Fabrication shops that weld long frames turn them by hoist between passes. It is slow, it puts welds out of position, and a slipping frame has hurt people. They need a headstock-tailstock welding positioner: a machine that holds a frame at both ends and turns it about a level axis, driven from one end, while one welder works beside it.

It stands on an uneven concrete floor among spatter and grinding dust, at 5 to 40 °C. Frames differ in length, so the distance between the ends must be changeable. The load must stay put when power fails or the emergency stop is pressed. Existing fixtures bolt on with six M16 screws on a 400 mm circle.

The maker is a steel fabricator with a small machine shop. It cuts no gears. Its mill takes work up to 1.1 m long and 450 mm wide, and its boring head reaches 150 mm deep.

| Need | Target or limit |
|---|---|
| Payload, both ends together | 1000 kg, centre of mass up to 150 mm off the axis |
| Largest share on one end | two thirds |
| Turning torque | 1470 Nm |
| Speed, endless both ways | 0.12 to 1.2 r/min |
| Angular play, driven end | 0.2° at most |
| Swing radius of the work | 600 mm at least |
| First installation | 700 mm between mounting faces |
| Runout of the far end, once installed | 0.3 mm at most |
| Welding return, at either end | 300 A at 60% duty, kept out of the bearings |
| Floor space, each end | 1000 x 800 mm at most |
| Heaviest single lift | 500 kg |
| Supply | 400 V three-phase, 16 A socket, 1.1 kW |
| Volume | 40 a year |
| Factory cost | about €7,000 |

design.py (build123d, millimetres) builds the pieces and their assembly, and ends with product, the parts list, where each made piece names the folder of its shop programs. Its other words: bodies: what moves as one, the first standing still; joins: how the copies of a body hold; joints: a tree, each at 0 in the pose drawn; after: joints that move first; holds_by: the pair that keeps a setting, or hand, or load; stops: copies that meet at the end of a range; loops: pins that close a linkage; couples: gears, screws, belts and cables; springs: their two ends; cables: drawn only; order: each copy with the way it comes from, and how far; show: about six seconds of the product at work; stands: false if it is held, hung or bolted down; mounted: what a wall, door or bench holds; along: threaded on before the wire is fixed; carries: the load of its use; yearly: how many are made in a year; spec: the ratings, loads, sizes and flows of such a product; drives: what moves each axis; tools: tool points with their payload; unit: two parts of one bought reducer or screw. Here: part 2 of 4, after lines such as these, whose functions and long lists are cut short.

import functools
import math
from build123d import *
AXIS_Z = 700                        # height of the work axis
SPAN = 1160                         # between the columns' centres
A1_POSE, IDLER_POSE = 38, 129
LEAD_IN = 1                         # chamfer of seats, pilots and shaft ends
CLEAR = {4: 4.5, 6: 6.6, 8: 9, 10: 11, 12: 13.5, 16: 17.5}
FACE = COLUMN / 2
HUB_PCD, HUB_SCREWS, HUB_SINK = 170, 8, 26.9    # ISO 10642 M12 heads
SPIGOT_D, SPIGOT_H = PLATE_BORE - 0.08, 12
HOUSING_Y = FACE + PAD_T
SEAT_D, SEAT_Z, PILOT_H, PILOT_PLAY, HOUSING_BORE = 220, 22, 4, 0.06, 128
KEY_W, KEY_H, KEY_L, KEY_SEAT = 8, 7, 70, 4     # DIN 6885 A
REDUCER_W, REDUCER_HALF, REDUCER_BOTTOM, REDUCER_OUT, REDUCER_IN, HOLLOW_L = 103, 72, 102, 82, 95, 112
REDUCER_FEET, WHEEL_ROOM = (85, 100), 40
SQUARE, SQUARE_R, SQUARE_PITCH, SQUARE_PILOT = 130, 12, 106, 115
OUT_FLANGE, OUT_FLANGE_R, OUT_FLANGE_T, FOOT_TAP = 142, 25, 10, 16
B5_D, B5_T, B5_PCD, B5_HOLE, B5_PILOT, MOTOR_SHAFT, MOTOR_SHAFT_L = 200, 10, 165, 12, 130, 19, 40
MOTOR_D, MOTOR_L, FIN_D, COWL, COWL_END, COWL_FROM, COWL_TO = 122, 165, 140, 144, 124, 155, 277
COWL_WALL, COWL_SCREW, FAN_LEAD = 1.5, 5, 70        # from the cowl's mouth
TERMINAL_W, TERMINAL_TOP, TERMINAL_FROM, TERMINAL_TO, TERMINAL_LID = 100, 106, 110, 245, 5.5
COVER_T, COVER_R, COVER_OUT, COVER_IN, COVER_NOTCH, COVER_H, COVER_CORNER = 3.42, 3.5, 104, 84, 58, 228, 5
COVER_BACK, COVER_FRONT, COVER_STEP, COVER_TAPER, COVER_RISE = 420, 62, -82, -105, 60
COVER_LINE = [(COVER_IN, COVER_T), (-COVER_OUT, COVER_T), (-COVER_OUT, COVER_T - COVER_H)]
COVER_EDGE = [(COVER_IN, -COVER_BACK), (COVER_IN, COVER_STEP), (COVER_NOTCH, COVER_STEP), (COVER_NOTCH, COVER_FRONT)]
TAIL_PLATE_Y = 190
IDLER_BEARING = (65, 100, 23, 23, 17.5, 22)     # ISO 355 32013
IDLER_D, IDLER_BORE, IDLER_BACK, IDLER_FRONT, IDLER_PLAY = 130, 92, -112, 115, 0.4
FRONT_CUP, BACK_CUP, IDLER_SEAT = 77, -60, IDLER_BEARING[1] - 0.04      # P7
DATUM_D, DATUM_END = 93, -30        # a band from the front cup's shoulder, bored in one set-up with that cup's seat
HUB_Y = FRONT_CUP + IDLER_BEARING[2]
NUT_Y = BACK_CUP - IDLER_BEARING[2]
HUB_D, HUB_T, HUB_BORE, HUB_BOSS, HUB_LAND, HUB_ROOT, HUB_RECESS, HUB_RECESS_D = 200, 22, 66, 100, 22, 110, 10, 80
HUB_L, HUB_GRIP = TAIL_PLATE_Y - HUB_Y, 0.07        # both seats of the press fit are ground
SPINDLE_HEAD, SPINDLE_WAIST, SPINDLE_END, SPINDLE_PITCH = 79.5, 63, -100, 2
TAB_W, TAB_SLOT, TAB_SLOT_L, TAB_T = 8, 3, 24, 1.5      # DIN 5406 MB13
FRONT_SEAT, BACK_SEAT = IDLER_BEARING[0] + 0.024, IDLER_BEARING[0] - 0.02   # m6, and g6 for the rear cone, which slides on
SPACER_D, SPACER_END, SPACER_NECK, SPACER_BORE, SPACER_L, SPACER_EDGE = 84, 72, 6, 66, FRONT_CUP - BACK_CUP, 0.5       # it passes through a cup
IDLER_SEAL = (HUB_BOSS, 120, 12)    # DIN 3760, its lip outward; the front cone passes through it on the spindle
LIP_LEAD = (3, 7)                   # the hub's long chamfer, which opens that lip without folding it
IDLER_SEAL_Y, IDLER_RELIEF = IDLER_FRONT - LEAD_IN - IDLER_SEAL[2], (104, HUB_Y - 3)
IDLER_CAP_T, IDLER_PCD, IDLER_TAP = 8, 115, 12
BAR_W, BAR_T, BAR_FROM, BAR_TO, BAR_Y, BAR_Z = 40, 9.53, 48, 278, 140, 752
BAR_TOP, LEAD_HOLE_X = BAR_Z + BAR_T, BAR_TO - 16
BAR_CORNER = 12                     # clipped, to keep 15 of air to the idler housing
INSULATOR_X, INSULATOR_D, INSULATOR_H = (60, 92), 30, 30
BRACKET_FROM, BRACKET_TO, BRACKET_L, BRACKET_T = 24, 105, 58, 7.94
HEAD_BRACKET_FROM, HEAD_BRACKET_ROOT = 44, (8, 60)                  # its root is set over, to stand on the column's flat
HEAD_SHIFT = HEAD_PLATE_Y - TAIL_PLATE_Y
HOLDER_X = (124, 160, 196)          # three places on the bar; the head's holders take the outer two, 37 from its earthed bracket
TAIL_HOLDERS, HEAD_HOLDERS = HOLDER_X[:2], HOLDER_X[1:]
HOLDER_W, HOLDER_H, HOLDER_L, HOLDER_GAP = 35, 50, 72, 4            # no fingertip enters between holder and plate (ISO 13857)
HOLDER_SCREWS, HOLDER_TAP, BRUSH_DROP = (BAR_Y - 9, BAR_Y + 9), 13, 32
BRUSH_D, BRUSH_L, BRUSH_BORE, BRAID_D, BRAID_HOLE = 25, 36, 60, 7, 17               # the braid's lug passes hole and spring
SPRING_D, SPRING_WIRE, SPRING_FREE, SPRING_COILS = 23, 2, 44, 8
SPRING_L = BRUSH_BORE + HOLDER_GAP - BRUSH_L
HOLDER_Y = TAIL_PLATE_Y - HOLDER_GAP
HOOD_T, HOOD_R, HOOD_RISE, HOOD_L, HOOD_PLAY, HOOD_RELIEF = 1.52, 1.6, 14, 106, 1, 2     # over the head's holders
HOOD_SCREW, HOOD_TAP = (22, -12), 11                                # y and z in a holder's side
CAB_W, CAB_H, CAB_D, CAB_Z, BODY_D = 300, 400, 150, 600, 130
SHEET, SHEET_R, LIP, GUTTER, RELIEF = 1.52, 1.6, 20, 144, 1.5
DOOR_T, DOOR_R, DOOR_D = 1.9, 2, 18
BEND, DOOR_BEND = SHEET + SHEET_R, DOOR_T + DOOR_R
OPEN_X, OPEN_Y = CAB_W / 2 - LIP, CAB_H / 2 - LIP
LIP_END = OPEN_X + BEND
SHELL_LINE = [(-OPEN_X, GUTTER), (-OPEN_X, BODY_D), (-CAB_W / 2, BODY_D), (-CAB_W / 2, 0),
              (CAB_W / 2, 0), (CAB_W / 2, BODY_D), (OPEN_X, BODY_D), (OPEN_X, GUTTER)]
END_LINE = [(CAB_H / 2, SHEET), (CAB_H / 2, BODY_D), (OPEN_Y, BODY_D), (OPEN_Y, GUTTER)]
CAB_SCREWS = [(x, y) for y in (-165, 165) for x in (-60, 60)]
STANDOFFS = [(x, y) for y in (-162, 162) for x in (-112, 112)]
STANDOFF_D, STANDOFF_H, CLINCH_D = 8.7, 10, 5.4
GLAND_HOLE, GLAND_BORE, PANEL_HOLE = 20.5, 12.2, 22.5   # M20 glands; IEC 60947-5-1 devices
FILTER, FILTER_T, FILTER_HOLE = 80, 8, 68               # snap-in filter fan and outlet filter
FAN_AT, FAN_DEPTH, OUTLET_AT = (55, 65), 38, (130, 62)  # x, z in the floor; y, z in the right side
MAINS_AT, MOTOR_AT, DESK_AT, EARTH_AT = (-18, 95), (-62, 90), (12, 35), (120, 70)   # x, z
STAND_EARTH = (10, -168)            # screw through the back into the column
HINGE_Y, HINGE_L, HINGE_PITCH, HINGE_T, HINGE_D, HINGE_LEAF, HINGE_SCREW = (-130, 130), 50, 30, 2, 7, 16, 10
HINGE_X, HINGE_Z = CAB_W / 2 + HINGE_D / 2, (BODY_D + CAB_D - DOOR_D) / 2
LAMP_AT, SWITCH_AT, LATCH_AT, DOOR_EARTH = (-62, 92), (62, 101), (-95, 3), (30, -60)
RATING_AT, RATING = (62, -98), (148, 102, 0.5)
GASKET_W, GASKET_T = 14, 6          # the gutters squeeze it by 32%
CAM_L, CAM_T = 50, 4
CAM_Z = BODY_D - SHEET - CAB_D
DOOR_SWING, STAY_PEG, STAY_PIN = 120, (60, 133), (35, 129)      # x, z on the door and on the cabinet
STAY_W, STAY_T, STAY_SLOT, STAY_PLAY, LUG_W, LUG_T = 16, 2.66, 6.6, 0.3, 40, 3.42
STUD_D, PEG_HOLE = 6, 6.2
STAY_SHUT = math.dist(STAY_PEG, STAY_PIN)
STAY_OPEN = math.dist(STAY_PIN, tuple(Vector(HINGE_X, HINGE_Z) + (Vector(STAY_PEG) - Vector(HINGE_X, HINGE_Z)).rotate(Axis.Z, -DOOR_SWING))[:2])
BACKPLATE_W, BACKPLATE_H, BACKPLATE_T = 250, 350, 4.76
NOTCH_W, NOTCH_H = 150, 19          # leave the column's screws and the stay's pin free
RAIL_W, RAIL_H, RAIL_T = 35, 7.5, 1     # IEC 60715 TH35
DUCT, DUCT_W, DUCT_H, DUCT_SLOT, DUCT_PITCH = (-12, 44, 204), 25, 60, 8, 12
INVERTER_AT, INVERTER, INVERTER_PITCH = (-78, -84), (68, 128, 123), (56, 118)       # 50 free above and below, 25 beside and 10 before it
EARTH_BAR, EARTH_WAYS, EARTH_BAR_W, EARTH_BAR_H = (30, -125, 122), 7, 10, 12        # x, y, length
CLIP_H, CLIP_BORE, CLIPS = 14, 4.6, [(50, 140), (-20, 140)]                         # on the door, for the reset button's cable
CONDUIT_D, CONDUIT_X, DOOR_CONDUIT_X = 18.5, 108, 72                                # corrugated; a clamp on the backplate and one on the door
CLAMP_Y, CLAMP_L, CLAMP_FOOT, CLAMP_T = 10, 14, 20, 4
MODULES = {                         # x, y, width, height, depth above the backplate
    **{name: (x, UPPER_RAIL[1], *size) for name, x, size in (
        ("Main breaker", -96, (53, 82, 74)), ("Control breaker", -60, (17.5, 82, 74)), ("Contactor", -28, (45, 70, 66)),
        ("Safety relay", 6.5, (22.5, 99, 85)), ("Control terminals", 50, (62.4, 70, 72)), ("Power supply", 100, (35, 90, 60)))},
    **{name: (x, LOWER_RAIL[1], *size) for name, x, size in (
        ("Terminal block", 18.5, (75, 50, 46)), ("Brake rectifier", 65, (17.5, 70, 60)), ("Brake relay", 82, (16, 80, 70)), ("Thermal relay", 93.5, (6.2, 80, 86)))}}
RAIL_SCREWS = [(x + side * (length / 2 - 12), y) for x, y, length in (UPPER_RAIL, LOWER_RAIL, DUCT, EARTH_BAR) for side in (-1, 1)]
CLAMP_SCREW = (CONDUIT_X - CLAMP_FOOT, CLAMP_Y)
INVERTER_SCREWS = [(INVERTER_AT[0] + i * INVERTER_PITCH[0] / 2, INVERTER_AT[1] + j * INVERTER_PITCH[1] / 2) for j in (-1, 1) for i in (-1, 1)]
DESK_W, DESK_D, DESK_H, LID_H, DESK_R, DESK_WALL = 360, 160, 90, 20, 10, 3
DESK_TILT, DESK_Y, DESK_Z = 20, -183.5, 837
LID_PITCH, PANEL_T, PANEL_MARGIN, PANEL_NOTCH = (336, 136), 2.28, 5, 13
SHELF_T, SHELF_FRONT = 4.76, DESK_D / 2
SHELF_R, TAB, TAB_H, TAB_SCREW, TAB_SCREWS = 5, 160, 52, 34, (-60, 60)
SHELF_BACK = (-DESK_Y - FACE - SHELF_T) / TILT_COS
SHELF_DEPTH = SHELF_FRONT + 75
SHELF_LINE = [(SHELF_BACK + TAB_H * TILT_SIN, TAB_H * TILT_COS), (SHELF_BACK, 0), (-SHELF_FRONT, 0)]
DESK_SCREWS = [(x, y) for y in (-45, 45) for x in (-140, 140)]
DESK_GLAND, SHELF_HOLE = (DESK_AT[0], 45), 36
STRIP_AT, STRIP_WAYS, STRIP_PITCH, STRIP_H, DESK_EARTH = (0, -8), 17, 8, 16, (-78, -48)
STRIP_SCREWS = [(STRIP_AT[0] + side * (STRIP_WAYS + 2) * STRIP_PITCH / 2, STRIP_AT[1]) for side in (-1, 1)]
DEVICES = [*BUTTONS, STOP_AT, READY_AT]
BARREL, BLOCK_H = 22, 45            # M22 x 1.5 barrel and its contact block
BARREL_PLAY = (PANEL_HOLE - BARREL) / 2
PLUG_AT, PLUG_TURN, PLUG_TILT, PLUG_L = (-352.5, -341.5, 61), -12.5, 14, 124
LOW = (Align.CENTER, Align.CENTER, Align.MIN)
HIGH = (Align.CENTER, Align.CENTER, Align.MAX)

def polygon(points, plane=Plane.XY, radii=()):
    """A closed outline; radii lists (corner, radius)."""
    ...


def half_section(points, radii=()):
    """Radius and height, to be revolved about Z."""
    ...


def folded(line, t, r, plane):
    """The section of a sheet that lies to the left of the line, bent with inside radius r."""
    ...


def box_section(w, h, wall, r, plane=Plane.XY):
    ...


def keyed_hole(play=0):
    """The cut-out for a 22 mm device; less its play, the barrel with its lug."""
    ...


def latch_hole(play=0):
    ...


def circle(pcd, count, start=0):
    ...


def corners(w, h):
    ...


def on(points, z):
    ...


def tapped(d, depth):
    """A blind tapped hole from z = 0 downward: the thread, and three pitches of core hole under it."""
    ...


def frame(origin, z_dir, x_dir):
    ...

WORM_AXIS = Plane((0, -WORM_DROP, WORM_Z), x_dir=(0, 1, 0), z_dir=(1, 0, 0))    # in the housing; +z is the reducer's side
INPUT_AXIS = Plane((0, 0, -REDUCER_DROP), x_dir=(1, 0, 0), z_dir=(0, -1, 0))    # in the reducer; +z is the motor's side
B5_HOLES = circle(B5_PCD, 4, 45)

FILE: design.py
def make_reducer_case():
    with BuildPart() as case:
        with BuildSketch(Plane.YZ):
            with Locations((0, (REDUCER_HALF - REDUCER_BOTTOM) / 2)):
                RectangleRounded(2 * REDUCER_HALF, REDUCER_HALF + REDUCER_BOTTOM, 8)
        extrude(amount=REDUCER_W / 2, both=True)
        for side in (-1, 1):    # the die casting's side pockets, round the bearing bosses
            with BuildSketch(Plane.YZ.offset(side * REDUCER_W / 2)):
                with Locations((0, -25)):
                    RectangleRounded(2 * REDUCER_HALF - 16, 2 * REDUCER_HALF - 10, 8)
                Circle(57, mode=Mode.SUBTRACT)
            extrude(amount=-side * 24, mode=Mode.SUBTRACT)
        with Locations(Plane.YZ):
            Cylinder(50, REDUCER_OUT - OUT_FLANGE_T, align=LOW)
        with BuildSketch(Plane.YZ.offset(REDUCER_OUT)):
            RectangleRounded(OUT_FLANGE, OUT_FLANGE, OUT_FLANGE_R)
            with Locations(*corners(SQUARE_PITCH, SQUARE_PITCH)):
                Circle(CLEAR[10] / 2, mode=Mode.SUBTRACT)
        extrude(amount=-OUT_FLANGE_T)
        with Locations(INPUT_AXIS):
            Cylinder(38, REDUCER_IN - 10, align=LOW)
        with BuildSketch(INPUT_AXIS.offset(REDUCER_IN)):
            Circle(B5_D / 2)
            with Locations(*B5_HOLES):
                Circle(5, mode=Mode.SUBTRACT)
        extrude(amount=-12)
        with Locations(Plane.YZ):
            Cylinder(53, WHEEL_ROOM, mode=Mode.SUBTRACT)
            Cylinder(20.05, 2 * REDUCER_OUT, mode=Mode.SUBTRACT)
            with Locations((0, 0, REDUCER_OUT)):
                Cylinder(SQUARE_PILOT / 2, 5, align=HIGH, mode=Mode.SUBTRACT)
                Cylinder(40, 28, align=HIGH, mode=Mode.SUBTRACT)
        with Locations(INPUT_AXIS), Locations((0, 0, REDUCER_IN)):
            Cylinder(B5_PILOT / 2, 4.5, align=HIGH, mode=Mode.SUBTRACT)
            Cylinder(15.05, REDUCER_IN + 62, align=HIGH, mode=Mode.SUBTRACT)
        with Locations(INPUT_AXIS), Locations((0, 0, -62)):
            Cylinder(20.05, 14.1, align=LOW, mode=Mode.SUBTRACT)
        with Locations(*on(corners(*REDUCER_FEET), REDUCER_HALF)):
            add(tapped(8, FOOT_TAP), mode=Mode.SUBTRACT)
    return case.part


def make_reducer_wheel():
    """Bronze wheel on the hollow output shaft, 25 H8 with a keyway of 8; its hub is located between the case's bearings."""
    with BuildPart() as wheel:
        Cylinder(20, HOLLOW_L)
        Cylinder(26, WHEEL_ROOM - 0.1)
        Cylinder(50, 26)
        Hole(12.5)
        with Locations((14.15 / 2 + 0.8, 0, 0)):
            Box(15.85, KEY_W + 0.02, HOLLOW_L, mode=Mode.SUBTRACT)
    return wheel.part


def make_reducer_worm():
    """Quill input shaft, bored and keywayed for the motor."""
    top = REDUCER_IN - 5
    with BuildPart() as worm:
        revolve(half_section([(0, -61.9), (20, -61.9), (20, -48), (12.5, -48), (12.5, 45), (15, 45), (15, top), (MOTOR_SHAFT / 2 + 0.01, top),
                              (MOTOR_SHAFT / 2 + 0.01, top - MOTOR_SHAFT_L), (0, top - MOTOR_SHAFT_L)]), Axis.Z)
        with Locations((6.15, 0, top)):
            Box(12.3, 6.02, MOTOR_SHAFT_L, align=HIGH, mode=Mode.SUBTRACT)
    return worm.part


MOTOR_GLAND = Plane((TERMINAL_W / 2, TERMINAL_TOP - 19, TERMINAL_FROM + 40), x_dir=(0, 1, 0), z_dir=(1, 0, 0))
COWL_SEATS = [Rot(0, 0, turn) * Pos(COWL / 2 - COWL_WALL, 0, COWL_SCREW) * Rot(0, 90, 0) for turn in (0, 180, 270)]


def make_motor_stator():
    with BuildPart() as stator:
        revolve(half_section([(0, -3.5), (B5_PILOT / 2 - 0.02, -3.5), (B5_PILOT / 2 - 0.02, 0), (B5_D / 2, 0), (B5_D / 2, B5_T), (52, B5_T), (52, 22),
                              (MOTOR_D / 2, 28), (MOTOR_D / 2, MOTOR_L), (0, MOTOR_L)]), Axis.Z)
        with BuildSketch(Plane.XY.offset(32)):
            with PolarLocations(FIN_D / 2 - 6, 24):
                Rectangle(12, 2.5)
        extrude(amount=COWL_FROM - 32)
        with Locations((0, 0, COWL_FROM)), Locations(*COWL_SEATS):
            Box(2 * COWL_SCREW, 12, 12, align=HIGH)
            Cylinder(2, 8, align=HIGH, mode=Mode.SUBTRACT)      # M4
        with BuildSketch(Plane.XZ.offset(-TERMINAL_TOP)):
            with Locations((0, (TERMINAL_FROM + TERMINAL_TO) / 2)):
                RectangleRounded(TERMINAL_W, TERMINAL_TO - TERMINAL_FROM, 8)
        extrude(amount=TERMINAL_TOP - COWL / 2)
        fillet(stator.edges().group_by(Axis.Y)[-1], 4)
        lid, length = Plane.XZ.offset(-TERMINAL_TOP).location * Pos(0, (TERMINAL_FROM + TERMINAL_TO) / 2), TERMINAL_TO - TERMINAL_FROM
        extrude(box_section(TERMINAL_W + 2, length + 2, 2, 9, Plane(lid).offset(TERMINAL_LID)), -1, mode=Mode.SUBTRACT)     # seam and screws of the terminal box's lid
        with Locations(lid), Locations(*corners(TERMINAL_W - 20, length - 20)):
            Cylinder(4, 3, align=HIGH)
        with Locations((0, MOTOR_D / 2 + 2, TERMINAL_FROM + 2)):
            Box(64, 24, COWL_FROM - TERMINAL_FROM - 2, align=LOW)
        revolve(half_section([(0, -4), (10.05, -4), (10.05, 24), (50, 30), (50, 55), (35.3, 55), (35.3, 125), (50, 125), (50, 150), (10.05, 150),
                              (10.05, MOTOR_L), (0, MOTOR_L)]), Axis.Z, mode=Mode.SUBTRACT)
        with Locations(*on(B5_HOLES, B5_T)):
            Hole(B5_HOLE / 2, B5_T + 1)
        with Locations(MOTOR_GLAND):
            Cylinder(10, 24, align=HIGH, mode=Mode.SUBTRACT)
    return stator.part


def make_motor_rotor():
    """Cage rotor with its shaft key and the brake's disc."""
    end, r = -MOTOR_SHAFT_L, MOTOR_SHAFT / 2
    with BuildPart() as rotor:
        revolve(half_section([(0, end), (r - LEAD_IN, end), (r, end + LEAD_IN), (r, 0), (10, 0), (10, 55), (35, 55), (35, 125), (10, 125), (10, MOTOR_L + 4),
                              (38, MOTOR_L + 4), (38, MOTOR_L + 11), (10, MOTOR_L + 11), (10, MOTOR_L + 36), (0, MOTOR_L + 36)]), Axis.Z)
        with Locations((9, 0, end + 3)):
            Box(6, 6, 30, align=LOW)
    return rotor.part


def make_motor_brake():
    with BuildPart() as brake:
        revolve(half_section([(41, 0), (51, 0), (51, 40), (12, 40), (12, 11.2), (41, 11.2)]), Axis.Z)
    return brake.part


def octagon(across, z):
    with BuildSketch(Plane.XY.offset(z)) as sketch:
        Rectangle(across, across)
        chamfer(sketch.vertices(), 0.28 * across)
        fillet(sketch.vertices(), across / 10)
    return sketch.sketch


def make_fan_cowl():
    length, wall, mesh = COWL_TO - COWL_FROM, COWL_WALL, 9
    with BuildPart() as cowl:
        loft([octagon(COWL, 0), octagon(COWL, length - 22), octagon(COWL_END, length)], ruled=True)
        loft([octagon(COWL - 2 * wall, 0), octagon(COWL - 2 * wall, length - 22.5), octagon(COWL_END - wall, length - wall)], ruled=True, mode=Mode.SUBTRACT)
        with Locations(*COWL_SEATS, Pos(0, COWL / 2, FAN_LEAD) * Rot(90, 0, 0)):
            Cylinder(CLEAR[4] / 2, 4 * wall, mode=Mode.SUBTRACT)
        with Locations(*[(i * mesh, j * mesh, length) for i in range(-5, 6) for j in range(-5, 6) if math.hypot(i, j) < 5.2]):
            Box(mesh - 2, mesh - 2, 2 * wall + 1, mode=Mode.SUBTRACT)
        with Locations((0, 0, length - wall)):      # boss in the middle of the grille
            Cylinder(14, wall + 1, align=LOW)
        with Locations((0, 0, length + 1)):
            Cylinder(10, 1, align=HIGH, mode=Mode.SUBTRACT)
    return cowl.part


def make_cooling_fan():
    """Separately fed axial fan behind the grille."""
    with BuildPart() as fan:
        Cylinder(58, 32, align=HIGH)
        Hole(56)
        Cylinder(21, 30, align=HIGH)
        with Locations((0, 0, -3)), PolarLocations(0, 2, 45, 180):
            Box(114, 4, 3, align=LOW)
        with Locations((0, 0, -18)), PolarLocations(36, 7):
            Box(36, 26, 1.5, rotation=(40, 0, 0))
    return fan.part


def make_drive_cover():
    """Spatter guard over reducer and motor, open to the cooling air."""
    low = COVER_T - COVER_H
    hem = [(COVER_FRONT, low + COVER_RISE), (COVER_TAPER, low), (-COVER_BACK, low)]
    with BuildPart() as cover:
        extrude(folded(COVER_LINE, COVER_T, COVER_R, Plane.XZ.offset(-COVER_FRONT)), COVER_FRONT + COVER_BACK, dir=(0, -1, 0))
        for outline, edge, plane in ((COVER_EDGE + [(-COVER_H, COVER_FRONT), (-COVER_H, -COVER_BACK)], COVER_EDGE, Plane.XY),
                                     (hem + [(-COVER_BACK, COVER_H), (COVER_FRONT, COVER_H)], hem, Plane.YZ)):
            extrude(polygon(outline, plane, [(corner, COVER_CORNER) for corner in edge]), COVER_H, both=True, mode=Mode.INTERSECT)
        with Locations(*corners(*REDUCER_FEET)):
            Hole(CLEAR[8] / 2)
    return cover.part


# ---------------------------------------------------------------- idler

IDLER_HOLES = circle(IDLER_PCD, 4, 45)


def idler_mouth(stock=0):
    """Radius and station through the seats of seal and front cup; stock is left on both until the housing is welded in."""
    seal, relief, seat, station = IDLER_SEAL[1] / 2, IDLER_RELIEF[0] / 2, IDLER_SEAT / 2, IDLER_RELIEF[1]
    return [(seal + LEAD_IN, IDLER_FRONT), (seal - stock, IDLER_FRONT - LEAD_IN - stock), (seal - stock, IDLER_SEAL_Y), (relief, IDLER_SEAL_Y), (relief, station),
            (seat - stock, station - relief + seat - stock), (seat - stock, FRONT_CUP)]


def make_idler_housing():
    """The rear seat is set true to the datum band, within 0.02 at both its ends: 1 arcmin between the cups, which bear 3.

    It is packed full of grease. Fresh grease from the cap's nipple passes the rear bearing, the spacer and the front bearing; the old lifts the
    seal's outward lip, at under 0.5 bar, and carries the dust away with it.
    """
    r, seat, bore = IDLER_D / 2, IDLER_SEAT / 2, IDLER_BORE / 2
    with BuildPart() as housing:
        revolve(half_section([(seat + LEAD_IN, IDLER_BACK), (r - LEAD_IN, IDLER_BACK), (r, IDLER_BACK + LEAD_IN), (r, IDLER_FRONT - LEAD_IN), (r - LEAD_IN, IDLER_FRONT),
                              *idler_mouth(), (bore, FRONT_CUP), (bore, BACK_CUP), (seat, BACK_CUP), (seat, IDLER_BACK + LEAD_IN)]), Axis.Z)
        with Locations((0, 0, FRONT_CUP)):
            Cylinder(DATUM_D / 2, FRONT_CUP - DATUM_END, align=HIGH, mode=Mode.SUBTRACT)
        with Locations(Pos(0, 0, IDLER_BACK) * Rot(180, 0, 0)), Locations(*IDLER_HOLES):
            add(tapped(6, IDLER_TAP), mode=Mode.SUBTRACT)
    return housing.part


def spindle_outline(stock=0):
    """Radius and station from the threaded end; stock is left on the ground seats."""
    thread, waist, head = IDLER_BEARING[0] / 2, SPINDLE_WAIST / 2, SPINDLE_HEAD / 2
    sliding, tight, hub = (d / 2 + stock for d in (BACK_SEAT, FRONT_SEAT, HUB_BORE + HUB_GRIP))
    under, top = TAIL_PLATE_Y - HUB_RECESS, TAIL_PLATE_Y + SPIGOT_H
    return [(thread - 2, SPINDLE_END), (thread, SPINDLE_END + 2), (thread, NUT_Y + 3), (sliding, NUT_Y + 4), (sliding, BACK_CUP + 2), (waist, BACK_CUP + 6),
            (waist, FRONT_CUP - 6), (tight, FRONT_CUP - 2), (tight, HUB_Y + 1), (hub, HUB_Y + 3), (hub, under), (head, under), (head, TAIL_PLATE_Y - 0.5),
            (SPIGOT_D / 2, TAIL_PLATE_Y - 0.5), (SPIGOT_D / 2, top - LEAD_IN), (SPIGOT_D / 2 - LEAD_IN, top)]


def make_idler_spindle():
    with BuildPart() as spindle:
        revolve(half_section([(0, SPINDLE_END), *spindle_outline(), (0, TAIL_PLATE_Y + SPIGOT_H)]), Axis.Z)
        with BuildSketch(Plane.YZ.offset(IDLER_BEARING[0] / 2 - TAB_SLOT)):
            with Locations((0, SPINDLE_END)):
                SlotOverall(2 * TAB_SLOT_L, TAB_W, rotation=90)
        extrude(amount=TAB_SLOT, mode=Mode.SUBTRACT)
    return spindle.part


SPACER_OUTLINE = [(SPACER_END / 2 - SPACER_EDGE, 0), (SPACER_END / 2, SPACER_EDGE), (SPACER_END / 2, SPACER_NECK), (SPACER_D / 2, SPACER_NECK + (SPACER_D - SPACER_END) / 2)]


def make_idler_spacer():
    """The nut clamps both cones on it; its length sets the bearings' end play, 0.02 to 0.05. Its thick middle keeps the grease room small."""
    with BuildPart() as spacer:
        revolve(half_section([(0, 0), *SPACER_OUTLINE, *[(r, SPACER_L - z) for r, z in SPACER_OUTLINE[::-1]], (0, SPACER_L)]), Axis.Z)
        Hole(SPACER_BORE / 2)
    return spacer.part


HUB_OUTSIDE = [(HUB_BOSS / 2 - LIP_LEAD[0], 0), (HUB_BOSS / 2, LIP_LEAD[1]), (HUB_BOSS / 2, HUB_LAND), (HUB_ROOT / 2, HUB_L - HUB_T), (HUB_D / 2 - LEAD_IN, HUB_L - HUB_T),
               (HUB_D / 2, HUB_L - HUB_T + LEAD_IN), (HUB_D / 2, HUB_L - LEAD_IN), (HUB_D / 2 - LEAD_IN, HUB_L)]
HUB_INSIDE = [(HUB_RECESS_D / 2, HUB_L), (HUB_RECESS_D / 2, HUB_L - HUB_RECESS), (HUB_BORE / 2 + LEAD_IN, HUB_L - HUB_RECESS), (HUB_BORE / 2, HUB_L - HUB_RECESS - LEAD_IN),
              (HUB_BORE / 2, LEAD_IN), (HUB_BORE / 2 + LEAD_IN, 0)]


def make_idler_hub():
    with BuildPart() as hub:
        revolve(half_section(HUB_OUTSIDE + HUB_INSIDE), Axis.Z)
        with Locations(*circle(HUB_PCD, HUB_SCREWS)):
            Hole(6)     # M12
    return hub.part


IDLER_CAP_OUTLINE = [(IDLER_BEARING[1] / 2 - 0.05 - LEAD_IN, -PILOT_H), (IDLER_BEARING[1] / 2 - 0.05, LEAD_IN - PILOT_H), (IDLER_BEARING[1] / 2 - 0.05, 0),
                     (IDLER_D / 2, 0), (IDLER_D / 2, IDLER_CAP_T - LEAD_IN), (IDLER_D / 2 - LEAD_IN, IDLER_CAP_T)]


def make_idler_cap():
    with BuildPart() as cap:
        revolve(half_section([(0, -PILOT_H), *IDLER_CAP_OUTLINE, (0, IDLER_CAP_T)]), Axis.Z)
        with Locations(*IDLER_HOLES):
            Hole(CLEAR[6] / 2)
        Hole(3)     # M6, for a grease nipple
    return cap.part


def make_tab_washer():
    """DIN 5406 MB13"""
    # drawn flat, though one tab is bent into the nut once that is tight
    r = IDLER_BEARING[0] / 2
    with BuildPart() as washer:
        with BuildSketch():
            Circle(39.5)
            with PolarLocations(42, 17):
                Rectangle(8, 7)
            Circle(r + 0.1, mode=Mode.SUBTRACT)
            with Locations((r, 0)):
                Rectangle(2 * TAB_SLOT - 0.8, TAB_W - 0.3)
        extrude(amount=TAB_T)
    return washer.part


def make_lock_nut():
    """DIN 981 KM13, M65 x 2"""
    r = IDLER_BEARING[0] / 2
    with BuildPart() as nut:
        revolve(half_section([(r, 0), (39.5, 0), (42.5, 4), (42.5, 12), (r, 12)]), Axis.Z)
        with PolarLocations(42.5, 4):
            Box(6, 7, 12, align=LOW, mode=Mode.SUBTRACT)
    return nut.part


# ---------------------------------------------------------------- welding return

def bracket(start, root):
    """Drawn in the return bar's x and y; root lists its corners at the column, to which it is welded."""
    tips = [(BRACKET_TO, FACE + BRACKET_L), (start, FACE + BRACKET_L)]
    with BuildPart() as plate:
        extrude(polygon([*root, *tips], radii=[(tip, 6) for tip in tips]), BRACKET_T)
        with Locations(*[(x, BAR_Y) for x in INSULATOR_X]):
            Hole(CLEAR[8] / 2)
    return plate.part


def make_return_bracket():
    return bracket(BRACKET_FROM, [(BRACKET_FROM, FACE), (BRACKET_TO, FACE)])


def make_head_bracket():
    return bracket(HEAD_BRACKET_FROM, [*[(x, FACE - HEAD_SHIFT) for x in HEAD_BRACKET_ROOT], (BRACKET_TO, BAR_Y - INSULATOR_D / 2)])


def make_insulator():
    with BuildPart() as insulator:
        with BuildSketch():
            RegularPolygon(INSULATOR_D / 2, 6, rotation=30)
        extrude(amount=INSULATOR_H)
        with Locations((0, 0, INSULATOR_H), Rot(180, 0, 0)):
            Cylinder(4, 12, align=HIGH, mode=Mode.SUBTRACT)
    return insulator.part


HOLDER_HOLES = [(x, y) for x in HOLDER_X for y in HOLDER_SCREWS]


def make_return_bar():
    """Drawn in the tail stand's x and y; a branch of the welder's return lead is bolted to its free end."""
    with BuildPart() as bar:
        with BuildSketch() as outline:
            with Locations(((BAR_FROM + BAR_TO) / 2, BAR_Y)):
                Rectangle(BAR_TO - BAR_FROM, BAR_W)
            chamfer(outline.vertices().sort_by_distance((BAR_FROM, FACE))[0], BAR_CORNER)
            fillet(outline.vertices(), 2)
        extrude(amount=BAR_T)
        with Locations((LEAD_HOLE_X, BAR_Y)):
            Hole(CLEAR[10] / 2)
        with Locations(*[(x, BAR_Y) for x in INSULATOR_X]):
            Hole(CLEAR[8] / 2)
        with Locations(*HOLDER_HOLES):
            Hole(CLEAR[6] / 2)
    return bar.part


def make_brush_holder():
    """The mouth is at z = 0, the bar at y = BRUSH_DROP."""
    with BuildPart() as holder:
        with Locations((0, BRUSH_DROP - HOLDER_H / 2, 0)):
            Box(HOLDER_W, HOLDER_H, HOLDER_L, align=HIGH)
        CounterSinkHole(BRUSH_D / 2 + 0.1, BRUSH_D / 2 + 0.6, BRUSH_BORE, 90)
        Hole(BRAID_HOLE / 2)
        with Locations(*[Pos(0, BRUSH_DROP, y - HOLDER_Y) * Rot(-90, 0, 0) for y in HOLDER_SCREWS]):
            add(tapped(6, HOLDER_TAP), mode=Mode.SUBTRACT)
        with Locations(*[Pos(side * HOLDER_W / 2, *HOOD_SCREW) * Rot(0, side * 90, 0) for side in (-1, 1)]):
            add(tapped(6, HOOD_TAP), mode=Mode.SUBTRACT)
    return holder.part


HOOD_HALF, HOOD_BEND = (HEAD_HOLDERS[1] - HEAD_HOLDERS[0] + HOLDER_W) / 2 + HOOD_T, HOOD_T + HOOD_R
HOOD_H, HOOD_BIB = HOOD_RISE + BAR_T + HOLDER_H, HOOD_HALF - HOOD_BEND - HOOD_RELIEF
HOOD_SIDES = [(HOOD_HALF, -HOOD_H), (HOOD_HALF, 0), (-HOOD_HALF, 0), (-HOOD_HALF, -HOOD_H)]
HOOD_FRONT = [(0, HOOD_PLAY - HOOD_RISE - BAR_T), (0, 0), (-HOOD_L, 0)]
HOOD_HOLE = (HOOD_SCREW[1], HOOD_SCREW[0] - BRUSH_DROP - BAR_T - HOOD_RISE)


def make_brush_hood():
    """Keeps hands, spatter and dust off the head's holders and braids. It rides on the bar, and touches nothing earthed.

    The origin is the middle of its top front edge; y points to the faceplate.
    """
    with BuildPart() as hood:
        extrude(folded(HOOD_SIDES, HOOD_T, HOOD_R, Plane.XZ), HOOD_L, dir=(0, -1, 0))
        Box(2 * (HOOD_BIB + HOOD_RELIEF), 2 * (HOOD_BEND + HOOD_RELIEF), 2 * HOOD_BEND, mode=Mode.SUBTRACT)
        extrude(folded(HOOD_FRONT, HOOD_T, HOOD_R, Plane.YZ), HOOD_BIB, both=True)
        with Locations((0, BAR_Y - HOLDER_Y, -HOOD_RISE)):
            Box(2 * HOOD_HALF, BAR_W + 2 * HOOD_PLAY, HOOD_H, align=HIGH, mode=Mode.SUBTRACT)
        with Locations(Plane.YZ), Locations(HOOD_HOLE):
            Hole(CLEAR[6] / 2)
    return hood.part


def make_brush():
    with BuildPart() as brush:
        Cylinder(BRUSH_D / 2, BRUSH_L, align=HIGH)
        chamfer(brush.edges().filter_by(GeomType.CIRCLE), 0.5)
    return brush.part


def make_brush_spring():
    with BuildPart() as spring:
        Cylinder(SPRING_D / 2, SPRING_L, align=LOW)
        Hole(SPRING_D / 2 - SPRING_WIRE)
    return spring.part


def ring_lug(palm, thickness, barrel, bore):
    """Crimp lug for M6; the wire leaves along +y."""
    with BuildPart() as lug:
        with BuildSketch():
            with Locations((0, 4)):
                SlotOverall(palm + 8, palm, rotation=90)
            Circle(3.2, mode=Mode.SUBTRACT)
        extrude(amount=thickness)
        with Locations((0, 15, barrel)):
            Cylinder(barrel, 12, rotation=(90, 0, 0))
            Cylinder(bore, 12, rotation=(90, 0, 0), mode=Mode.SUBTRACT)
    return lug.part


# ---------------------------------------------------------------- cabinet

def hinge_holes(z):
    """y and z of the hinge screws on the right side."""
    return [(y + side * HINGE_PITCH / 2, z) for y in HINGE_Y for side in (-1, 1)]


def make_cabinet_shell():
    """Back, sides, lips and sealing gutters, folded from one blank."""
    with BuildPart() as shell:
        extrude(folded(SHELL_LINE, SHEET, SHEET_R, Plane.XZ), CAB_H / 2, both=True)
        with GridLocations(0, 2 * OPEN_Y + LIP, 1, 2), Locations((0, 0, GUTTER)):
            Box(2 * LIP_END, LIP, LIP, align=HIGH, mode=Mode.SUBTRACT)
        with Locations(*CAB_SCREWS):
            Hole(CLEAR[8] / 2, SHEET + 1)
        with Locations(*STANDOFFS):
            Hole(STANDOFF_D / 2, SHEET + 1)
        with Locations(STAND_EARTH):
            Hole(CLEAR[6] / 2, SHEET + 1)
        with Locations(Plane.YZ.offset(CAB_W / 2)), Locations(*hinge_holes(HINGE_Z - HINGE_SCREW)):
            Hole(CLINCH_D / 2, SHEET + 1)
        with BuildSketch(Plane.YZ.offset(CAB_W / 2)), Locations(OUTLET_AT):
            Rectangle(FILTER_HOLE, FILTER_HOLE)
        extrude(amount=-SHEET, mode=Mode.SUBTRACT)
    return shell.part


END_W, END_LIP, END_GUTTER = CAB_W - 2 * SHEET, 2 * LIP_END - 0.4, 2 * (OPEN_X - SHEET) - 0.4


def cabinet_end(holes, vents=()):
    """Roof or floor, welded in between the shell's sides; holes are (x, z, diameter), and vents (x, z)."""
    top = Plane.XZ.offset(-CAB_H / 2)
    with BuildPart() as end:
        extrude(folded(END_LINE, SHEET, SHEET_R, Plane.YZ), END_LIP / 2, both=True)
        with GridLocations(END_GUTTER + LIP, 0, 2, 1), Locations((0, OPEN_Y - LIP + BEND, GUTTER)):
            Box(LIP, 2 * LIP, LIP, align=HIGH, mode=Mode.SUBTRACT)
        front, ear = BODY_D - SHEET - 0.1, END_LIP / 2 + RELIEF
        for side in (-1, 1):
            tips = [(side * END_W / 2, SHEET), (side * END_W / 2, front)]
            extrude(polygon([(0, SHEET), *tips, (side * ear, front), (side * ear, BODY_D - BEND - 1), (0, BODY_D - BEND - 1)], top,
                            [(tip, SHEET_R + 0.4) for tip in tips]), SHEET, dir=(0, -1, 0), mode=Mode.ADD)
        for x, z, d in holes:
            with Locations(top), Locations((x, z)):
                Hole(d / 2, SHEET + 1)
        for at in vents:
            with Locations(top), Locations(at):
                Box(FILTER_HOLE, FILTER_HOLE, 2 * SHEET + 2, mode=Mode.SUBTRACT)
    return end.part


ROOF_HOLES = [(*DESK_AT, GLAND_HOLE)]
FLOOR_HOLES = [(-x, z, d) for x, z, d in ((*MAINS_AT, GLAND_HOLE), (*MOTOR_AT, GLAND_HOLE), (*EARTH_AT, 6))]    # it is fitted upside down
FLOOR_VENTS = [(-FAN_AT[0], FAN_AT[1])]


def make_cabinet_roof():
    return cabinet_end(ROOF_HOLES)


def make_cabinet_floor():
    return cabinet_end(FLOOR_HOLES, FLOOR_VENTS)


def louvred_filter(depth):
    """Louvres over a filter mat, on a sleeve whose two sprung tabs, rooted at its far end, snap behind the sheet."""
    # the mat is left out
    half, wall, tab = FILTER_HOLE / 2 - 0.2, 1.2, 16
    with BuildPart() as vent:
        with BuildSketch():
            RectangleRounded(FILTER, FILTER, 4)
        extrude(amount=FILTER_T)
        Box(2 * half, 2 * half, depth, align=HIGH)
        with Locations((0, 0, FILTER_T - 2)):
            Box(2 * (half - wall), 2 * (half - wall), depth + FILTER_T, align=HIGH, mode=Mode.SUBTRACT)
        with Locations((0, 0, FILTER_T)), GridLocations(9, 0, 7, 1):
            Box(6, 2 * (half - wall) - 4, 2, align=HIGH, mode=Mode.SUBTRACT)
        for side in (-1, 1):
            extrude(polygon([(side * half, -SHEET), (side * (half + 0.8), -SHEET), (side * half, -SHEET - 5)], Plane.XZ), tab / 2, both=True)
            with Locations(*[(side * half, edge * (tab + 1) / 2, 0) for edge in (-1, 1)]):
                Box(2 * wall + 1, 1, min(depth - 2, 24), align=HIGH, mode=Mode.SUBTRACT)
            with Locations((side * half, 0, 0)):        # frees the tab's tip from the frame
                Box(2 * wall + 1, tab + 2, 1, align=HIGH, mode=Mode.SUBTRACT)
    return vent.part


def make_outlet_filter():
    return louvred_filter(12)


def make_filter_fan():
    with BuildPart() as fan:
        add(louvred_filter(FAN_DEPTH))
        with Locations((0, 0, -FAN_DEPTH)):
            Box(FILTER_HOLE - 1, FILTER_HOLE - 1, 3, align=LOW)
            Cylinder(30, 25, align=LOW)
            Cylinder(28.5, 25, align=LOW, mode=Mode.SUBTRACT)
            Cylinder(14, 22, align=LOW)
            with PolarLocations(0, 2, 45, 180):
                Box(58, 3, 3, align=LOW)
        with Locations((0, 0, 13 - FAN_DEPTH)), PolarLocations(20, 7):
            Box(14, 14, 1.2, rotation=(40, 0, 0))
    return fan.part


def door_line(across):
    return [(across / 2, -DOOR_D), (across / 2, 0), (-across / 2, 0), (-across / 2, -DOOR_D)]


def door_holes():
    with BuildSketch() as holes:
        with Locations(LAMP_AT, SWITCH_AT):
            add(keyed_hole())
        with Locations(LATCH_AT):
            add(latch_hole())
        with Locations(DOOR_EARTH):
            Circle(STUD_D / 2)
    return holes.sketch


def make_door():
    with BuildPart() as door:
        extrude(folded(door_line(CAB_W), DOOR_T, DOOR_R, Plane.XZ), CAB_H / 2 - DOOR_BEND, both=True)
        extrude(folded(door_line(CAB_H), DOOR_T, DOOR_R, Plane.YZ), CAB_W / 2 - DOOR_BEND, both=True)
        extrude(door_holes(), -DOOR_T, mode=Mode.SUBTRACT)
        with Locations(Plane.YZ.offset(CAB_W / 2)), Locations(*hinge_holes(HINGE_Z + HINGE_SCREW - CAB_D)):
            Hole(CLINCH_D / 2, DOOR_T + 1)
    return door.part


def make_door_stay():
    """Its peg is at the origin."""
    near, far = STAY_SHUT - 3, STAY_OPEN - (STAY_SLOT - STUD_D) / 2
    with BuildPart() as stay:
        with BuildSketch():
            SlotCenterPoint((far / 2, 0), (far, 0), STAY_W)
            SlotCenterPoint(((near + far) / 2, 0), (far, 0), STAY_SLOT, mode=Mode.SUBTRACT)
        extrude(amount=STAY_T)
        Hole(STUD_D / 2)
    return stay.part


def stay_lug(root, bore):
    """A tab with its welded edge at y = root."""
    tips = [(LUG_W / 4, -STAY_W / 2 - 2), (-LUG_W / 4, -STAY_W / 2 - 2)]
    with BuildPart() as lug:
        extrude(polygon([(-LUG_W / 2, root), (LUG_W / 2, root), *tips], radii=[(tip, 6) for tip in tips]), LUG_T)
        Hole(bore / 2)
    return lug.part


def make_door_lug():
    return stay_lug(CAB_D - DOOR_T - STAY_PEG[1], PEG_HOLE)


def make_cabinet_lug():
    return stay_lug(GUTTER - 3 - STAY_PIN[1], STUD_D)


def make_door_gasket():
    with BuildPart() as gasket:
        extrude(box_section(2 * OPEN_X + GASKET_W - SHEET, 2 * OPEN_Y + GASKET_W - SHEET, GASKET_W, GASKET_W + 2), GASKET_T)
    return gasket.part

def hinge_leaf(way):
    """A leaf of the butt hinge, about its pin along y; the fixed one (way -1) has the outer knuckles and the pin."""
    third, back = HINGE_L / 3, -HINGE_D / 2
    with BuildPart() as leaf:
        with Locations((back + HINGE_T / 2, 0, way * (HINGE_LEAF + 0.4) / 2)):
            Box(HINGE_T, HINGE_L, HINGE_LEAF - 0.4)
        with Locations(Plane.XZ):
            Cylinder(HINGE_D / 2, HINGE_L)
            if way < 0:
                Cylinder(HINGE_D / 2 + 2, third + 0.2, mode=Mode.SUBTRACT)
                Cylinder(1.5, HINGE_L)
            else:
                with Locations((0, 0, third + 2), (0, 0, -third - 2)):
                    Cylinder(HINGE_D / 2 + 2, third + 4, mode=Mode.SUBTRACT)
                Cylinder(1.55, HINGE_L, mode=Mode.SUBTRACT)
        with Locations(Plane.YZ), Locations(*[(side * HINGE_PITCH / 2, way * HINGE_SCREW) for side in (-1, 1)]):
            Hole(CLEAR[4] / 2)
    return leaf.part


def make_latch_body():
    """Oval escutcheon with its flatted M22 barrel."""
    with BuildPart() as body:
        with BuildSketch():
            Ellipse(18, 41)
            Rectangle(36, 76, mode=Mode.INTERSECT)
        extrude(amount=6)
        extrude(latch_hole(BARREL_PLAY), CAM_Z + 0.2)
        Hole(6.05)
    return body.part


def make_latch_handle():
    """Wing and spindle, with a square for the cam."""
    with BuildPart() as handle:
        with BuildSketch(Plane.YZ):
            with BuildLine():
                Polyline((37, 12), (37, 6.1), (-37, 6.1), (-37, 12))
                ThreePointArc((-37, 12), (0, 24), (37, 12))
            make_face()
        extrude(amount=11, both=True)
        fillet(handle.edges().filter_by(GeomType.CIRCLE), 4)
        with Locations((0, -9, 10)):        # seam of the key cover, its button, and the rivets in the wing's sides
            Box(24, 1, 16, align=LOW, mode=Mode.SUBTRACT)
        with Locations((0, -2, 23)):
            Cylinder(4.5, 2, align=LOW, mode=Mode.SUBTRACT)
            Cylinder(3.5, 1.4, align=LOW)
        with Locations(Plane.YZ), Locations((10, 11), (-22, 11)):
            Cylinder(2, 23)
        with Locations((0, 0, CAM_Z)):
            Cylinder(6, 7 - CAM_Z, align=LOW)
            Box(8, 8, CAM_T - 0.2, align=HIGH)
        with Locations((0, 0, CAM_Z - CAM_T)):
            Cylinder(2, 12, align=LOW, mode=Mode.SUBTRACT)
    return handle.part


def make_latch_cam():
    """The tongue's ramps draw the door onto its gasket."""
    with BuildPart() as cam:
        with BuildSketch():
            with Locations(((9 - CAM_L) / 2, 0)):
                SlotOverall(CAM_L + 9, 18)
            Rectangle(8.05, 8.05, mode=Mode.SUBTRACT)
        extrude(amount=-CAM_T)
        for side in (-1, 1):
            extrude(polygon([(side * 2, 0), (side * 9, -3.2), (side * 9, 0)], Plane.YZ.offset(-16)), CAM_L, dir=(-1, 0, 0), mode=Mode.SUBTRACT)
        extrude(polygon([(9 - CAM_L, 0), (-CAM_L, -3.2), (-CAM_L, 0)], Plane.XZ), 9, both=True, mode=Mode.SUBTRACT)
    return cam.part


def make_rating_plate():
    with BuildPart() as plate:
        with BuildSketch():
            RectangleRounded(*RATING[:2], 3)
        extrude(amount=RATING[2])
    return plate.part


def make_cable_gland():
    """M20 x 1.5; it seals and grips cables of 7 to 13."""
    # its insert is drawn the same for every cable
    with BuildPart() as gland:
        revolve(half_section([(GLAND_BORE / 2, -10), (10, -10), (10, 20), (11.5, 20), (10, 25), (7.5, 27), (GLAND_BORE / 2, 27)]), Axis.Z)
        for z, height in ((0, 5), (9, 11)):
            with BuildSketch(Plane.XY.offset(z)):
                RegularPolygon(12, 6, major_radius=False)
                Circle(GLAND_BORE / 2, mode=Mode.SUBTRACT)
            extrude(amount=height)
    return gland.part


def make_backplate():
    with BuildPart() as plate:
        with BuildSketch() as outline:
            Rectangle(BACKPLATE_W, BACKPLATE_H)
            with GridLocations(0, BACKPLATE_H, 1, 2):
                Rectangle(NOTCH_W, 2 * NOTCH_H, mode=Mode.SUBTRACT)
            fillet(outline.vertices(), 5)
        extrude(amount=BACKPLATE_T)
        with Locations(*STANDOFFS):
            Hole(CLEAR[6] / 2)
        with Locations(*RAIL_SCREWS, *INVERTER_SCREWS):
            Hole(2)     # M4
        with Locations(CLAMP_SCREW):
            Hole(3)     # M6
    return plate.part


def din_rail(length):
    web, edge = 13.5, RAIL_W / 2
    half = [(web, 0), (web, RAIL_H - RAIL_T), (edge, RAIL_H - RAIL_T), (edge, RAIL_H), (web - RAIL_T, RAIL_H), (web - RAIL_T, RAIL_T)]
    with BuildPart() as rail:
        extrude(polygon(half + [(-y, z) for y, z in half[::-1]], Plane.YZ), length / 2, both=True)
        with GridLocations(length - 24, 0, 2, 1):
            Hole(CLEAR[4] / 2)
    return rail.part


def make_wiring_duct():
    length = DUCT[2]
    with BuildPart() as duct:
        Box(length, DUCT_W, DUCT_H, align=LOW)
        with Locations((0, 0, RAIL_T)):
            Box(length, DUCT_W - 3, DUCT_H, align=LOW, mode=Mode.SUBTRACT)
        with Locations((0, 0, 6)), GridLocations(DUCT_PITCH, 0, length // DUCT_PITCH - 1, 1):
            Box(DUCT_SLOT, DUCT_W, DUCT_H, align=LOW, mode=Mode.SUBTRACT)
        with GridLocations(length - 24, 0, 2, 1):
            Hole(CLEAR[4] / 2)
    return duct.part


def make_earth_bar():
    """A screw terminal for each earth wire; its feet bond the backplate."""
    length = EARTH_BAR[2]
    with BuildPart() as bar:
        Box(length - 12, EARTH_BAR_W, RAIL_T, align=LOW)
        Box(EARTH_WAYS * DUCT_PITCH, EARTH_BAR_W, EARTH_BAR_H, align=LOW)
        with Locations((0, 0, EARTH_BAR_H)), GridLocations(DUCT_PITCH, 0, EARTH_WAYS, 1):
            Cylinder(3, 2.5, align=LOW)
        with GridLocations(length - 24, 0, 2, 1):
            Hole(CLEAR[4] / 2)
    return bar.part


def make_cable_clip():
    with BuildPart() as clip:
        Box(20, 20, 1.5, align=LOW)
        Box(8, 10, CLIP_H + 4, align=LOW)
        with Locations(Plane.YZ), Locations((0, CLIP_H)):
            Hole(CLIP_BORE / 2)
    return clip.part


def make_conduit_clamp():
    """The conduit runs along y; the screw is on the -x side."""
    r = CONDUIT_D / 2 + 3
    with BuildPart() as clamp:
        with BuildSketch(Plane.XZ):
            with Locations((0, CLIP_H)):
                Circle(r)
            Rectangle(2 * r, CLIP_H, align=(Align.CENTER, Align.MIN))
            Rectangle(CLAMP_FOOT + 8, CLAMP_T, align=(Align.MAX, Align.MIN))
            with Locations((0, CLIP_H)):
                Circle(CONDUIT_D / 2, mode=Mode.SUBTRACT)
        extrude(amount=CLAMP_L / 2, both=True)
        with Locations((-CLAMP_FOOT, 0)):
            Hole(CLEAR[6] / 2)
    return clamp.part


def rail_module(name, poles, toggle=False, two_tiers=False):
    """Rail-mounted switchgear: a stepped case with screw terminals, and a sprung foot that hooks behind the rail."""
    _, _, w, h, d = MODULES[name]
    edge, under, root, shoulder = RAIL_W / 2, RAIL_H - RAIL_T, 18, d - 14       # each hook is slit free on both sides, up to its root
    half = [(edge - 1, RAIL_H), (edge - 1, root), (edge, root), (edge, under), (edge - 0.6, under), (edge, 2), (edge + 1.2, 2), (edge + 1.2, root),
            (edge + 3, root), (edge + 3, 2), (h / 2, 2), (h / 2, shoulder), (h / 2 - 14, shoulder), (h / 2 - 14, d)]
    with BuildPart() as module:
        extrude(polygon(half + [(-y, z) for y, z in half[::-1]], Plane.YZ), w / 2, both=True)
        for tier in range(1 + two_tiers):
            with Locations((0, 0, shoulder + 14 * tier)), GridLocations(w / poles, h - 14 - 28 * tier, poles, 2):
                Cylinder(min(3, w / poles / 3), 5, align=HIGH, mode=Mode.SUBTRACT)
        if toggle:
            with Locations((0, -4, d)):
                Box(w - 4, 8, 7, align=LOW)
    return module.part


def make_inverter():
    w, h, d = INVERTER
    with BuildPart() as inverter:
        Box(w, h, 3, align=LOW)
        Box(w - 22, h, 36, align=LOW)
        Box(w, h - 24, d, align=LOW)
        with Locations((0, 0, 36)):
            Box(w - 22, h, d - 50, align=LOW)
        with Locations((0, 0, 6)), GridLocations(7, 0, 6, 1):       # heat sink
            Box(4, h, 26, align=LOW, mode=Mode.SUBTRACT)
        with Locations((-6, 34, d)):    # display
            Box(36, 14, 1, align=HIGH, mode=Mode.SUBTRACT)
        with Locations((0, 10, d)), GridLocations(18, 12, 3, 2):    # keys
            Box(12, 7, 1, align=LOW)
        with Locations(*corners(*INVERTER_PITCH)):
            Hole(CLEAR[4] / 2)
    return inverter.part


# ---------------------------------------------------------------- desk and panel devices

def shelf_outline():
    """Its edge shows under the desk's front and sides; the door passes 5 below it."""
    with BuildSketch() as outline:
        with Locations((0, (SHELF_DEPTH / 2 - SHELF_FRONT))):
            RectangleRounded(DESK_W, SHELF_DEPTH, DESK_R)
    return outline.sketch


def make_desk_shelf():
    with BuildPart() as shelf:
        extrude(folded(SHELF_LINE, SHELF_T, SHELF_R, Plane.YZ), TAB / 2, both=True)
        extrude(shelf_outline(), -SHELF_T)
        with Locations(DESK_GLAND):
            Hole(SHELF_HOLE / 2)
        with Locations(*DESK_SCREWS, *STRIP_SCREWS):
            Hole(2)     # M4
        with Locations(Pos(0, SHELF_BACK, 0) * Rot(90 - DESK_TILT, 0, 0)), Locations(*[(x, TAB_SCREW) for x in TAB_SCREWS]):
            Hole(CLEAR[8] / 2, SHELF_T + 1)
    return shelf.part


def desk_room(z=0):
    with BuildSketch(Plane.XY.offset(z)) as room:
        Rectangle(DESK_W - 2 * DESK_WALL, DESK_D - 2 * DESK_WALL)
        with Locations(*corners(LID_PITCH[0] + 6, LID_PITCH[1] + 6)):
            RectangleRounded(24, 24, 7, mode=Mode.SUBTRACT)
    return room.sketch


def make_desk_case():
    height = DESK_H - LID_H
    with BuildPart() as case:
        with BuildSketch():
            RectangleRounded(DESK_W, DESK_D, DESK_R)
        extrude(amount=height)
        extrude(desk_room(DESK_WALL), height, mode=Mode.SUBTRACT)
        with Locations(*on(corners(*LID_PITCH), height)):
            Hole(3, 18)
        with Locations(*DESK_SCREWS, *STRIP_SCREWS):
            Hole(CLEAR[4] / 2)
        with Locations(DESK_GLAND):
            Hole(GLAND_HOLE / 2)
    return case.part


def make_desk_terminals():
    with BuildPart() as strip:
        Box((STRIP_WAYS + 3.5) * STRIP_PITCH, 18, 3, align=LOW)
        Box(STRIP_WAYS * STRIP_PITCH, 18, STRIP_H, align=LOW)
        with Locations((0, 0, STRIP_H)), GridLocations(STRIP_PITCH, 10, STRIP_WAYS, 2):
            Hole(2, 5)
        with Locations(*[(x - STRIP_AT[0], 0) for x, _ in STRIP_SCREWS]):
            Hole(CLEAR[4] / 2)
    return strip.part


def panel_outline(play=0, z=0):
    with BuildSketch(Plane.XY.offset(z)) as outline:
        Rectangle(DESK_W - 2 * (PANEL_MARGIN - play), DESK_D - 2 * (PANEL_MARGIN - play))
        with Locations(*corners(*LID_PITCH)):
            Circle(PANEL_NOTCH - play, mode=Mode.SUBTRACT)
    return outline.sketch


def make_desk_lid():
    """The enclosure's frame lid, recessed for a front plate."""
    with BuildPart() as lid:
        with BuildSketch():
            RectangleRounded(DESK_W, DESK_D, DESK_R)
        extrude(amount=LID_H)
        fillet(lid.edges().group_by(Axis.Z)[-1], 1.5)
        chamfer(lid.edges().group_by(Axis.Z)[0], 0.5)
        extrude(desk_room(), LID_H - 5, mode=Mode.SUBTRACT)
        extrude(panel_outline(0.8, LID_H - PANEL_T), PANEL_T, mode=Mode.SUBTRACT)
        with BuildSketch():
            RectangleRounded(DESK_W - 50, DESK_D - 36, 6)
        extrude(amount=LID_H, mode=Mode.SUBTRACT)
        with Locations(*on(corners(*LID_PITCH), LID_H)):
            CounterBoreHole(CLEAR[6] / 2, 5.75, 8)
    return lid.part


def make_desk_panel():
    with BuildPart() as panel:
        extrude(panel_outline(), PANEL_T)
        with BuildSketch(), Locations(*DEVICES):
            add(keyed_hole())
        extrude(amount=PANEL_T, mode=Mode.SUBTRACT)
        with Locations(DESK_EARTH):
            Hole(3)
    return panel.part


def barrel(wall):
    """The M22 barrel of a panel device; its lug lies in the notch of a wall so thick."""
    with BuildPart() as part:
        Cylinder(BARREL / 2, 14, align=HIGH)
        extrude(keyed_hole(BARREL_PLAY), 0.2 - wall)
    return part.part


def turned(points, radii=(), wall=0):
    """A round part of a panel device; with a wall."""
    with BuildPart() as part:
        revolve(half_section(points, radii), Axis.Z)
        if wall:
            add(barrel(wall))
    return part.part


def make_button_bezel():
    return turned([(0, 0), (15, 0), (15, 7), (13.5, 10), (11.5, 10), (11.5, 4), (0, 4)], wall=PANEL_T)


def make_mushroom_button():
    return turned([(0, 4), (11.5, 4), (11.5, 15), (18.5, 17), (18.5, 21), (8, 24.5), (7.5, 26), (4, 26), (4, 25), (0, 25)], [((18.5, 21), 2.5)])


def make_start_button():
    return turned([(0, 4), (11.5, 4), (11.5, 10.5), (0, 11)])


def make_stop_button():
    return turned([(0, 4), (11.5, 4), (11.5, 18), (0, 18)], [((11.5, 18), 2)])


def make_selector_lever():
    with BuildPart() as lever:
        with Locations((0, 0, 4)):
            Cylinder(11.5, 6, align=LOW)
        with BuildSketch(Plane.XY.offset(10)):
            RectangleRounded(8, 21, 3)
        extrude(amount=18, taper=3)
    return lever.part


DEVICE_BODY = [(0, -PANEL_T - BLOCK_H), (10, -PANEL_T - BLOCK_H), (10, 0)]      # of the one-piece devices


def make_emergency_stop():
    return turned([*DEVICE_BODY, (17.5, 0), (17.5, 5), (16.5, 5), (16.5, 10), (18, 10), (17.5, 35), (19, 39), (19, 46), (0, 48)], [((19, 46), 4)], PANEL_T)


def make_ready_lamp():
    return turned([*DEVICE_BODY, (14.5, 0), (14.5, 5), (13, 5), (13, 17), (0, 17)], [((13, 17), 9)], PANEL_T)


def make_supply_lamp():
    """It is also the reset button: the lens is pushed."""
    return turned([*DEVICE_BODY, (15, 0), (15, 11), (12, 11), (12, 10), (11.5, 10), (11.5, 11.5), (0, 12)], [((15, 11), 2)], DOOR_T + 1)


def make_label_holder():
    with BuildPart() as holder:
        with BuildSketch():
            with Locations((0, 11)):
                RectangleRounded(30, 52, 2)
            add(keyed_hole(), mode=Mode.SUBTRACT)
        extrude(amount=1)
        with Locations((0, 26, 1)):
            Box(30, 18, 2.5, align=LOW)
        with Locations((0, 26, 3.5)):
            Box(26, 15, 0.8, align=HIGH, mode=Mode.SUBTRACT)
    return holder.part


def switch_block(w, h, depth):
    """What screws on a device's barrel behind the panel: its ring nut and its contacts."""
    with BuildPart() as block:
        Cylinder(14.5, 8, align=HIGH)
        with Locations((0, 0, -8)):
            Box(w, h, depth - 8, align=HIGH)
        Cylinder(BARREL / 2, 15, align=HIGH, mode=Mode.SUBTRACT)
        with Locations((0, 0, -depth)), GridLocations(w / 2, h - 12, 2, 2):
            Cylinder(2.5, 4, align=LOW, mode=Mode.SUBTRACT)
    return block.part


def make_switch_plate():
    with BuildPart() as plate:
        with BuildSketch():
            RectangleRounded(48, 48, 4)
        extrude(amount=8)
        with BuildSketch(Plane.XY.offset(8)):       # seam between frame and legend plate
            RectangleRounded(45, 45, 2.5)
            RectangleRounded(44, 44, 2, mode=Mode.SUBTRACT)
        extrude(amount=-1, mode=Mode.SUBTRACT)
        add(barrel(DOOR_T))
        with Locations((0, 0, 8)):
            Hole(4, 12)
    return plate.part


def make_switch_knob():
    with BuildPart() as knob:
        Cylinder(13, 8, align=LOW)
        Cylinder(4, 12, align=HIGH)
        with BuildSketch(Plane.XY.offset(8)):
            with Locations((6, 0)):
                RectangleRounded(38, 10, 3)
        extrude(amount=18, taper=3)
        with Locations((0, 0, 26)):     # its screw
            Cylinder(2.5, 2, align=HIGH, mode=Mode.SUBTRACT)
        with Locations((0, 0, 24)):
            Cylinder(2, 1.5, align=LOW)
    return knob.part


def make_mains_plug():
    """IEC 60309 3P+N+E, 16 A; its mouth is at z = 0."""
    with BuildPart() as plug:
        revolve(half_section([(0, 36), (24.5, 36), (24.5, 0), (28, 0), (28, 37), (31, 39), (31, 48), (29.5, 49), (29.5, 52), (31, 53), (29, 60), (21, 76),
                              (22, 79), (20, 82), (22, 85), (20, 88), (21, 94), (14, 94), (14, 108), (0, 108)]), Axis.Z)
        with Locations((0, 28, 0)):
            Box(5, 5, 12, align=LOW)
        with Locations((0, 31, 42)):        # lug for the socket's lid
            Box(9, 5, 6, align=LOW)
        with Locations((31, 0, 54)):        # window of the catch between the halves
            Box(8, 7, 4, align=LOW, mode=Mode.SUBTRACT)
        with Locations((0, 0, 3)), PolarLocations(13.25, 5, 90):
            Cylinder(2.5, 34, align=LOW)
        with Locations((0, 13.25, 2)):      # the earth pin is thicker and longer
            Cylinder(3.5, 35, align=LOW)
    return plug.part


def make_plug_nut():
    with BuildPart() as nut:
        revolve(half_section([(14, 94), (20.5, 94), (20, 113), (14, PLUG_L), (GLAND_BORE / 2, PLUG_L), (GLAND_BORE / 2, 108), (14, 108)], [((20, 113), 8)]), Axis.Z)
        with Locations((0, 0, 100)), PolarLocations(21, 8):
            Box(3, 3, 18, align=LOW, mode=Mode.SUBTRACT)
    return nut.part


# ---------------------------------------------------------------- standard fasteners

def screw(d, length, head, key, radii=()):
    """head: its half section from the bearing face up; key: across the socket's flats."""
    with BuildPart() as part:
        revolve(half_section([(0, -length), (d / 2 - 0.5, -length), (d / 2, 0.5 - length), *head], radii), Axis.Z)
        with BuildSketch(Plane.XY.offset(head[-1][1])):
            RegularPolygon(key / 2, 6, major_radius=False)
        extrude(amount=-0.45 * d, mode=Mode.SUBTRACT)
    return part.part


def cap_screw(d, length):
    """ISO 4762"""
    r, key = {4: (3.5, 3), 6: (5, 5), 8: (6.5, 6), 10: (8, 8), 12: (9, 10)}[d]
    return screw(d, length, [(d / 2, 0), (r, 0), (r, 0.9 * d), (r - 0.1 * d, d), (0, d)], key)


def button_screw(d, length):
    """ISO 7380"""
    r, key = {4: (3.8, 2.5), 6: (5.25, 4), 8: (7, 5)}[d]
    return screw(d, length, [(d / 2, 0), (r, 0), (r, 0.1 * d), (0.8 * r, 0.35 * d), (0.45 * r, 0.55 * d), (0, 0.55 * d)], key)


def countersunk_screw(d, length):
    """ISO 10642"""
    return screw(d, length, [(d / 2, -0.62 * d), (1.12 * d, 0), (0, 0)], 8)


def hex_nut(d, across, height, collar=0):
    """With a collar, it is the nylon-insert nut of ISO 7040."""
    with BuildPart() as nut:
        with BuildSketch():
            RegularPolygon(across / 2, 6, major_radius=False)
        extrude(amount=height)
        if collar:
            with Locations((0, 0, height)):
                Cone(0.47 * across, 0.4 * across, collar, align=LOW)
        Hole(d / 2)
    return nut.part


def ring(bore, outside, height):
    with BuildPart() as part:
        Cylinder(outside / 2, height, align=LOW)
        Hole(bore / 2)
    return part.part


def make_clinch_nut():
    return turned([(2, -0.9), (CLINCH_D / 2, -0.9), (CLINCH_D / 2, 0), (3.95, 0), (3.95, 2), (2, 2)])


def make_weld_stud():
    """ISO 13918 PT, M6 x 12"""
    return turned([(0, 0), (3, 0), (3, 11.4), (2.4, 12), (0, 12)])


def make_stud():
    return turned([(0, 0), (3, 0), (3, 15.4), (2.4, 16), (0, 16)])


# ---------------------------------------------------------------- places

HEAD, TAIL = Location(), Pos(0, SPAN, 0) * Rot(0, 0, 180)
STANDS = [HEAD, TAIL]
SIDES = [stand * Rot(0, 0, turn) for stand in STANDS for turn in (0, 180)]
HEAD_AXIS, TAIL_AXIS = (stand * frame((0, 0, AXIS_Z), (0, 1, 0), (-1, 0, 0)) for stand in STANDS)
HOUSING = HEAD_AXIS * Pos(0, 0, HOUSING_Y)
A1, IDLER = HEAD_AXIS * Rot(0, 0, A1_POSE), TAIL_AXIS * Rot(0, 0, IDLER_POSE)
WORM_STILL = HOUSING * WORM_AXIS.location
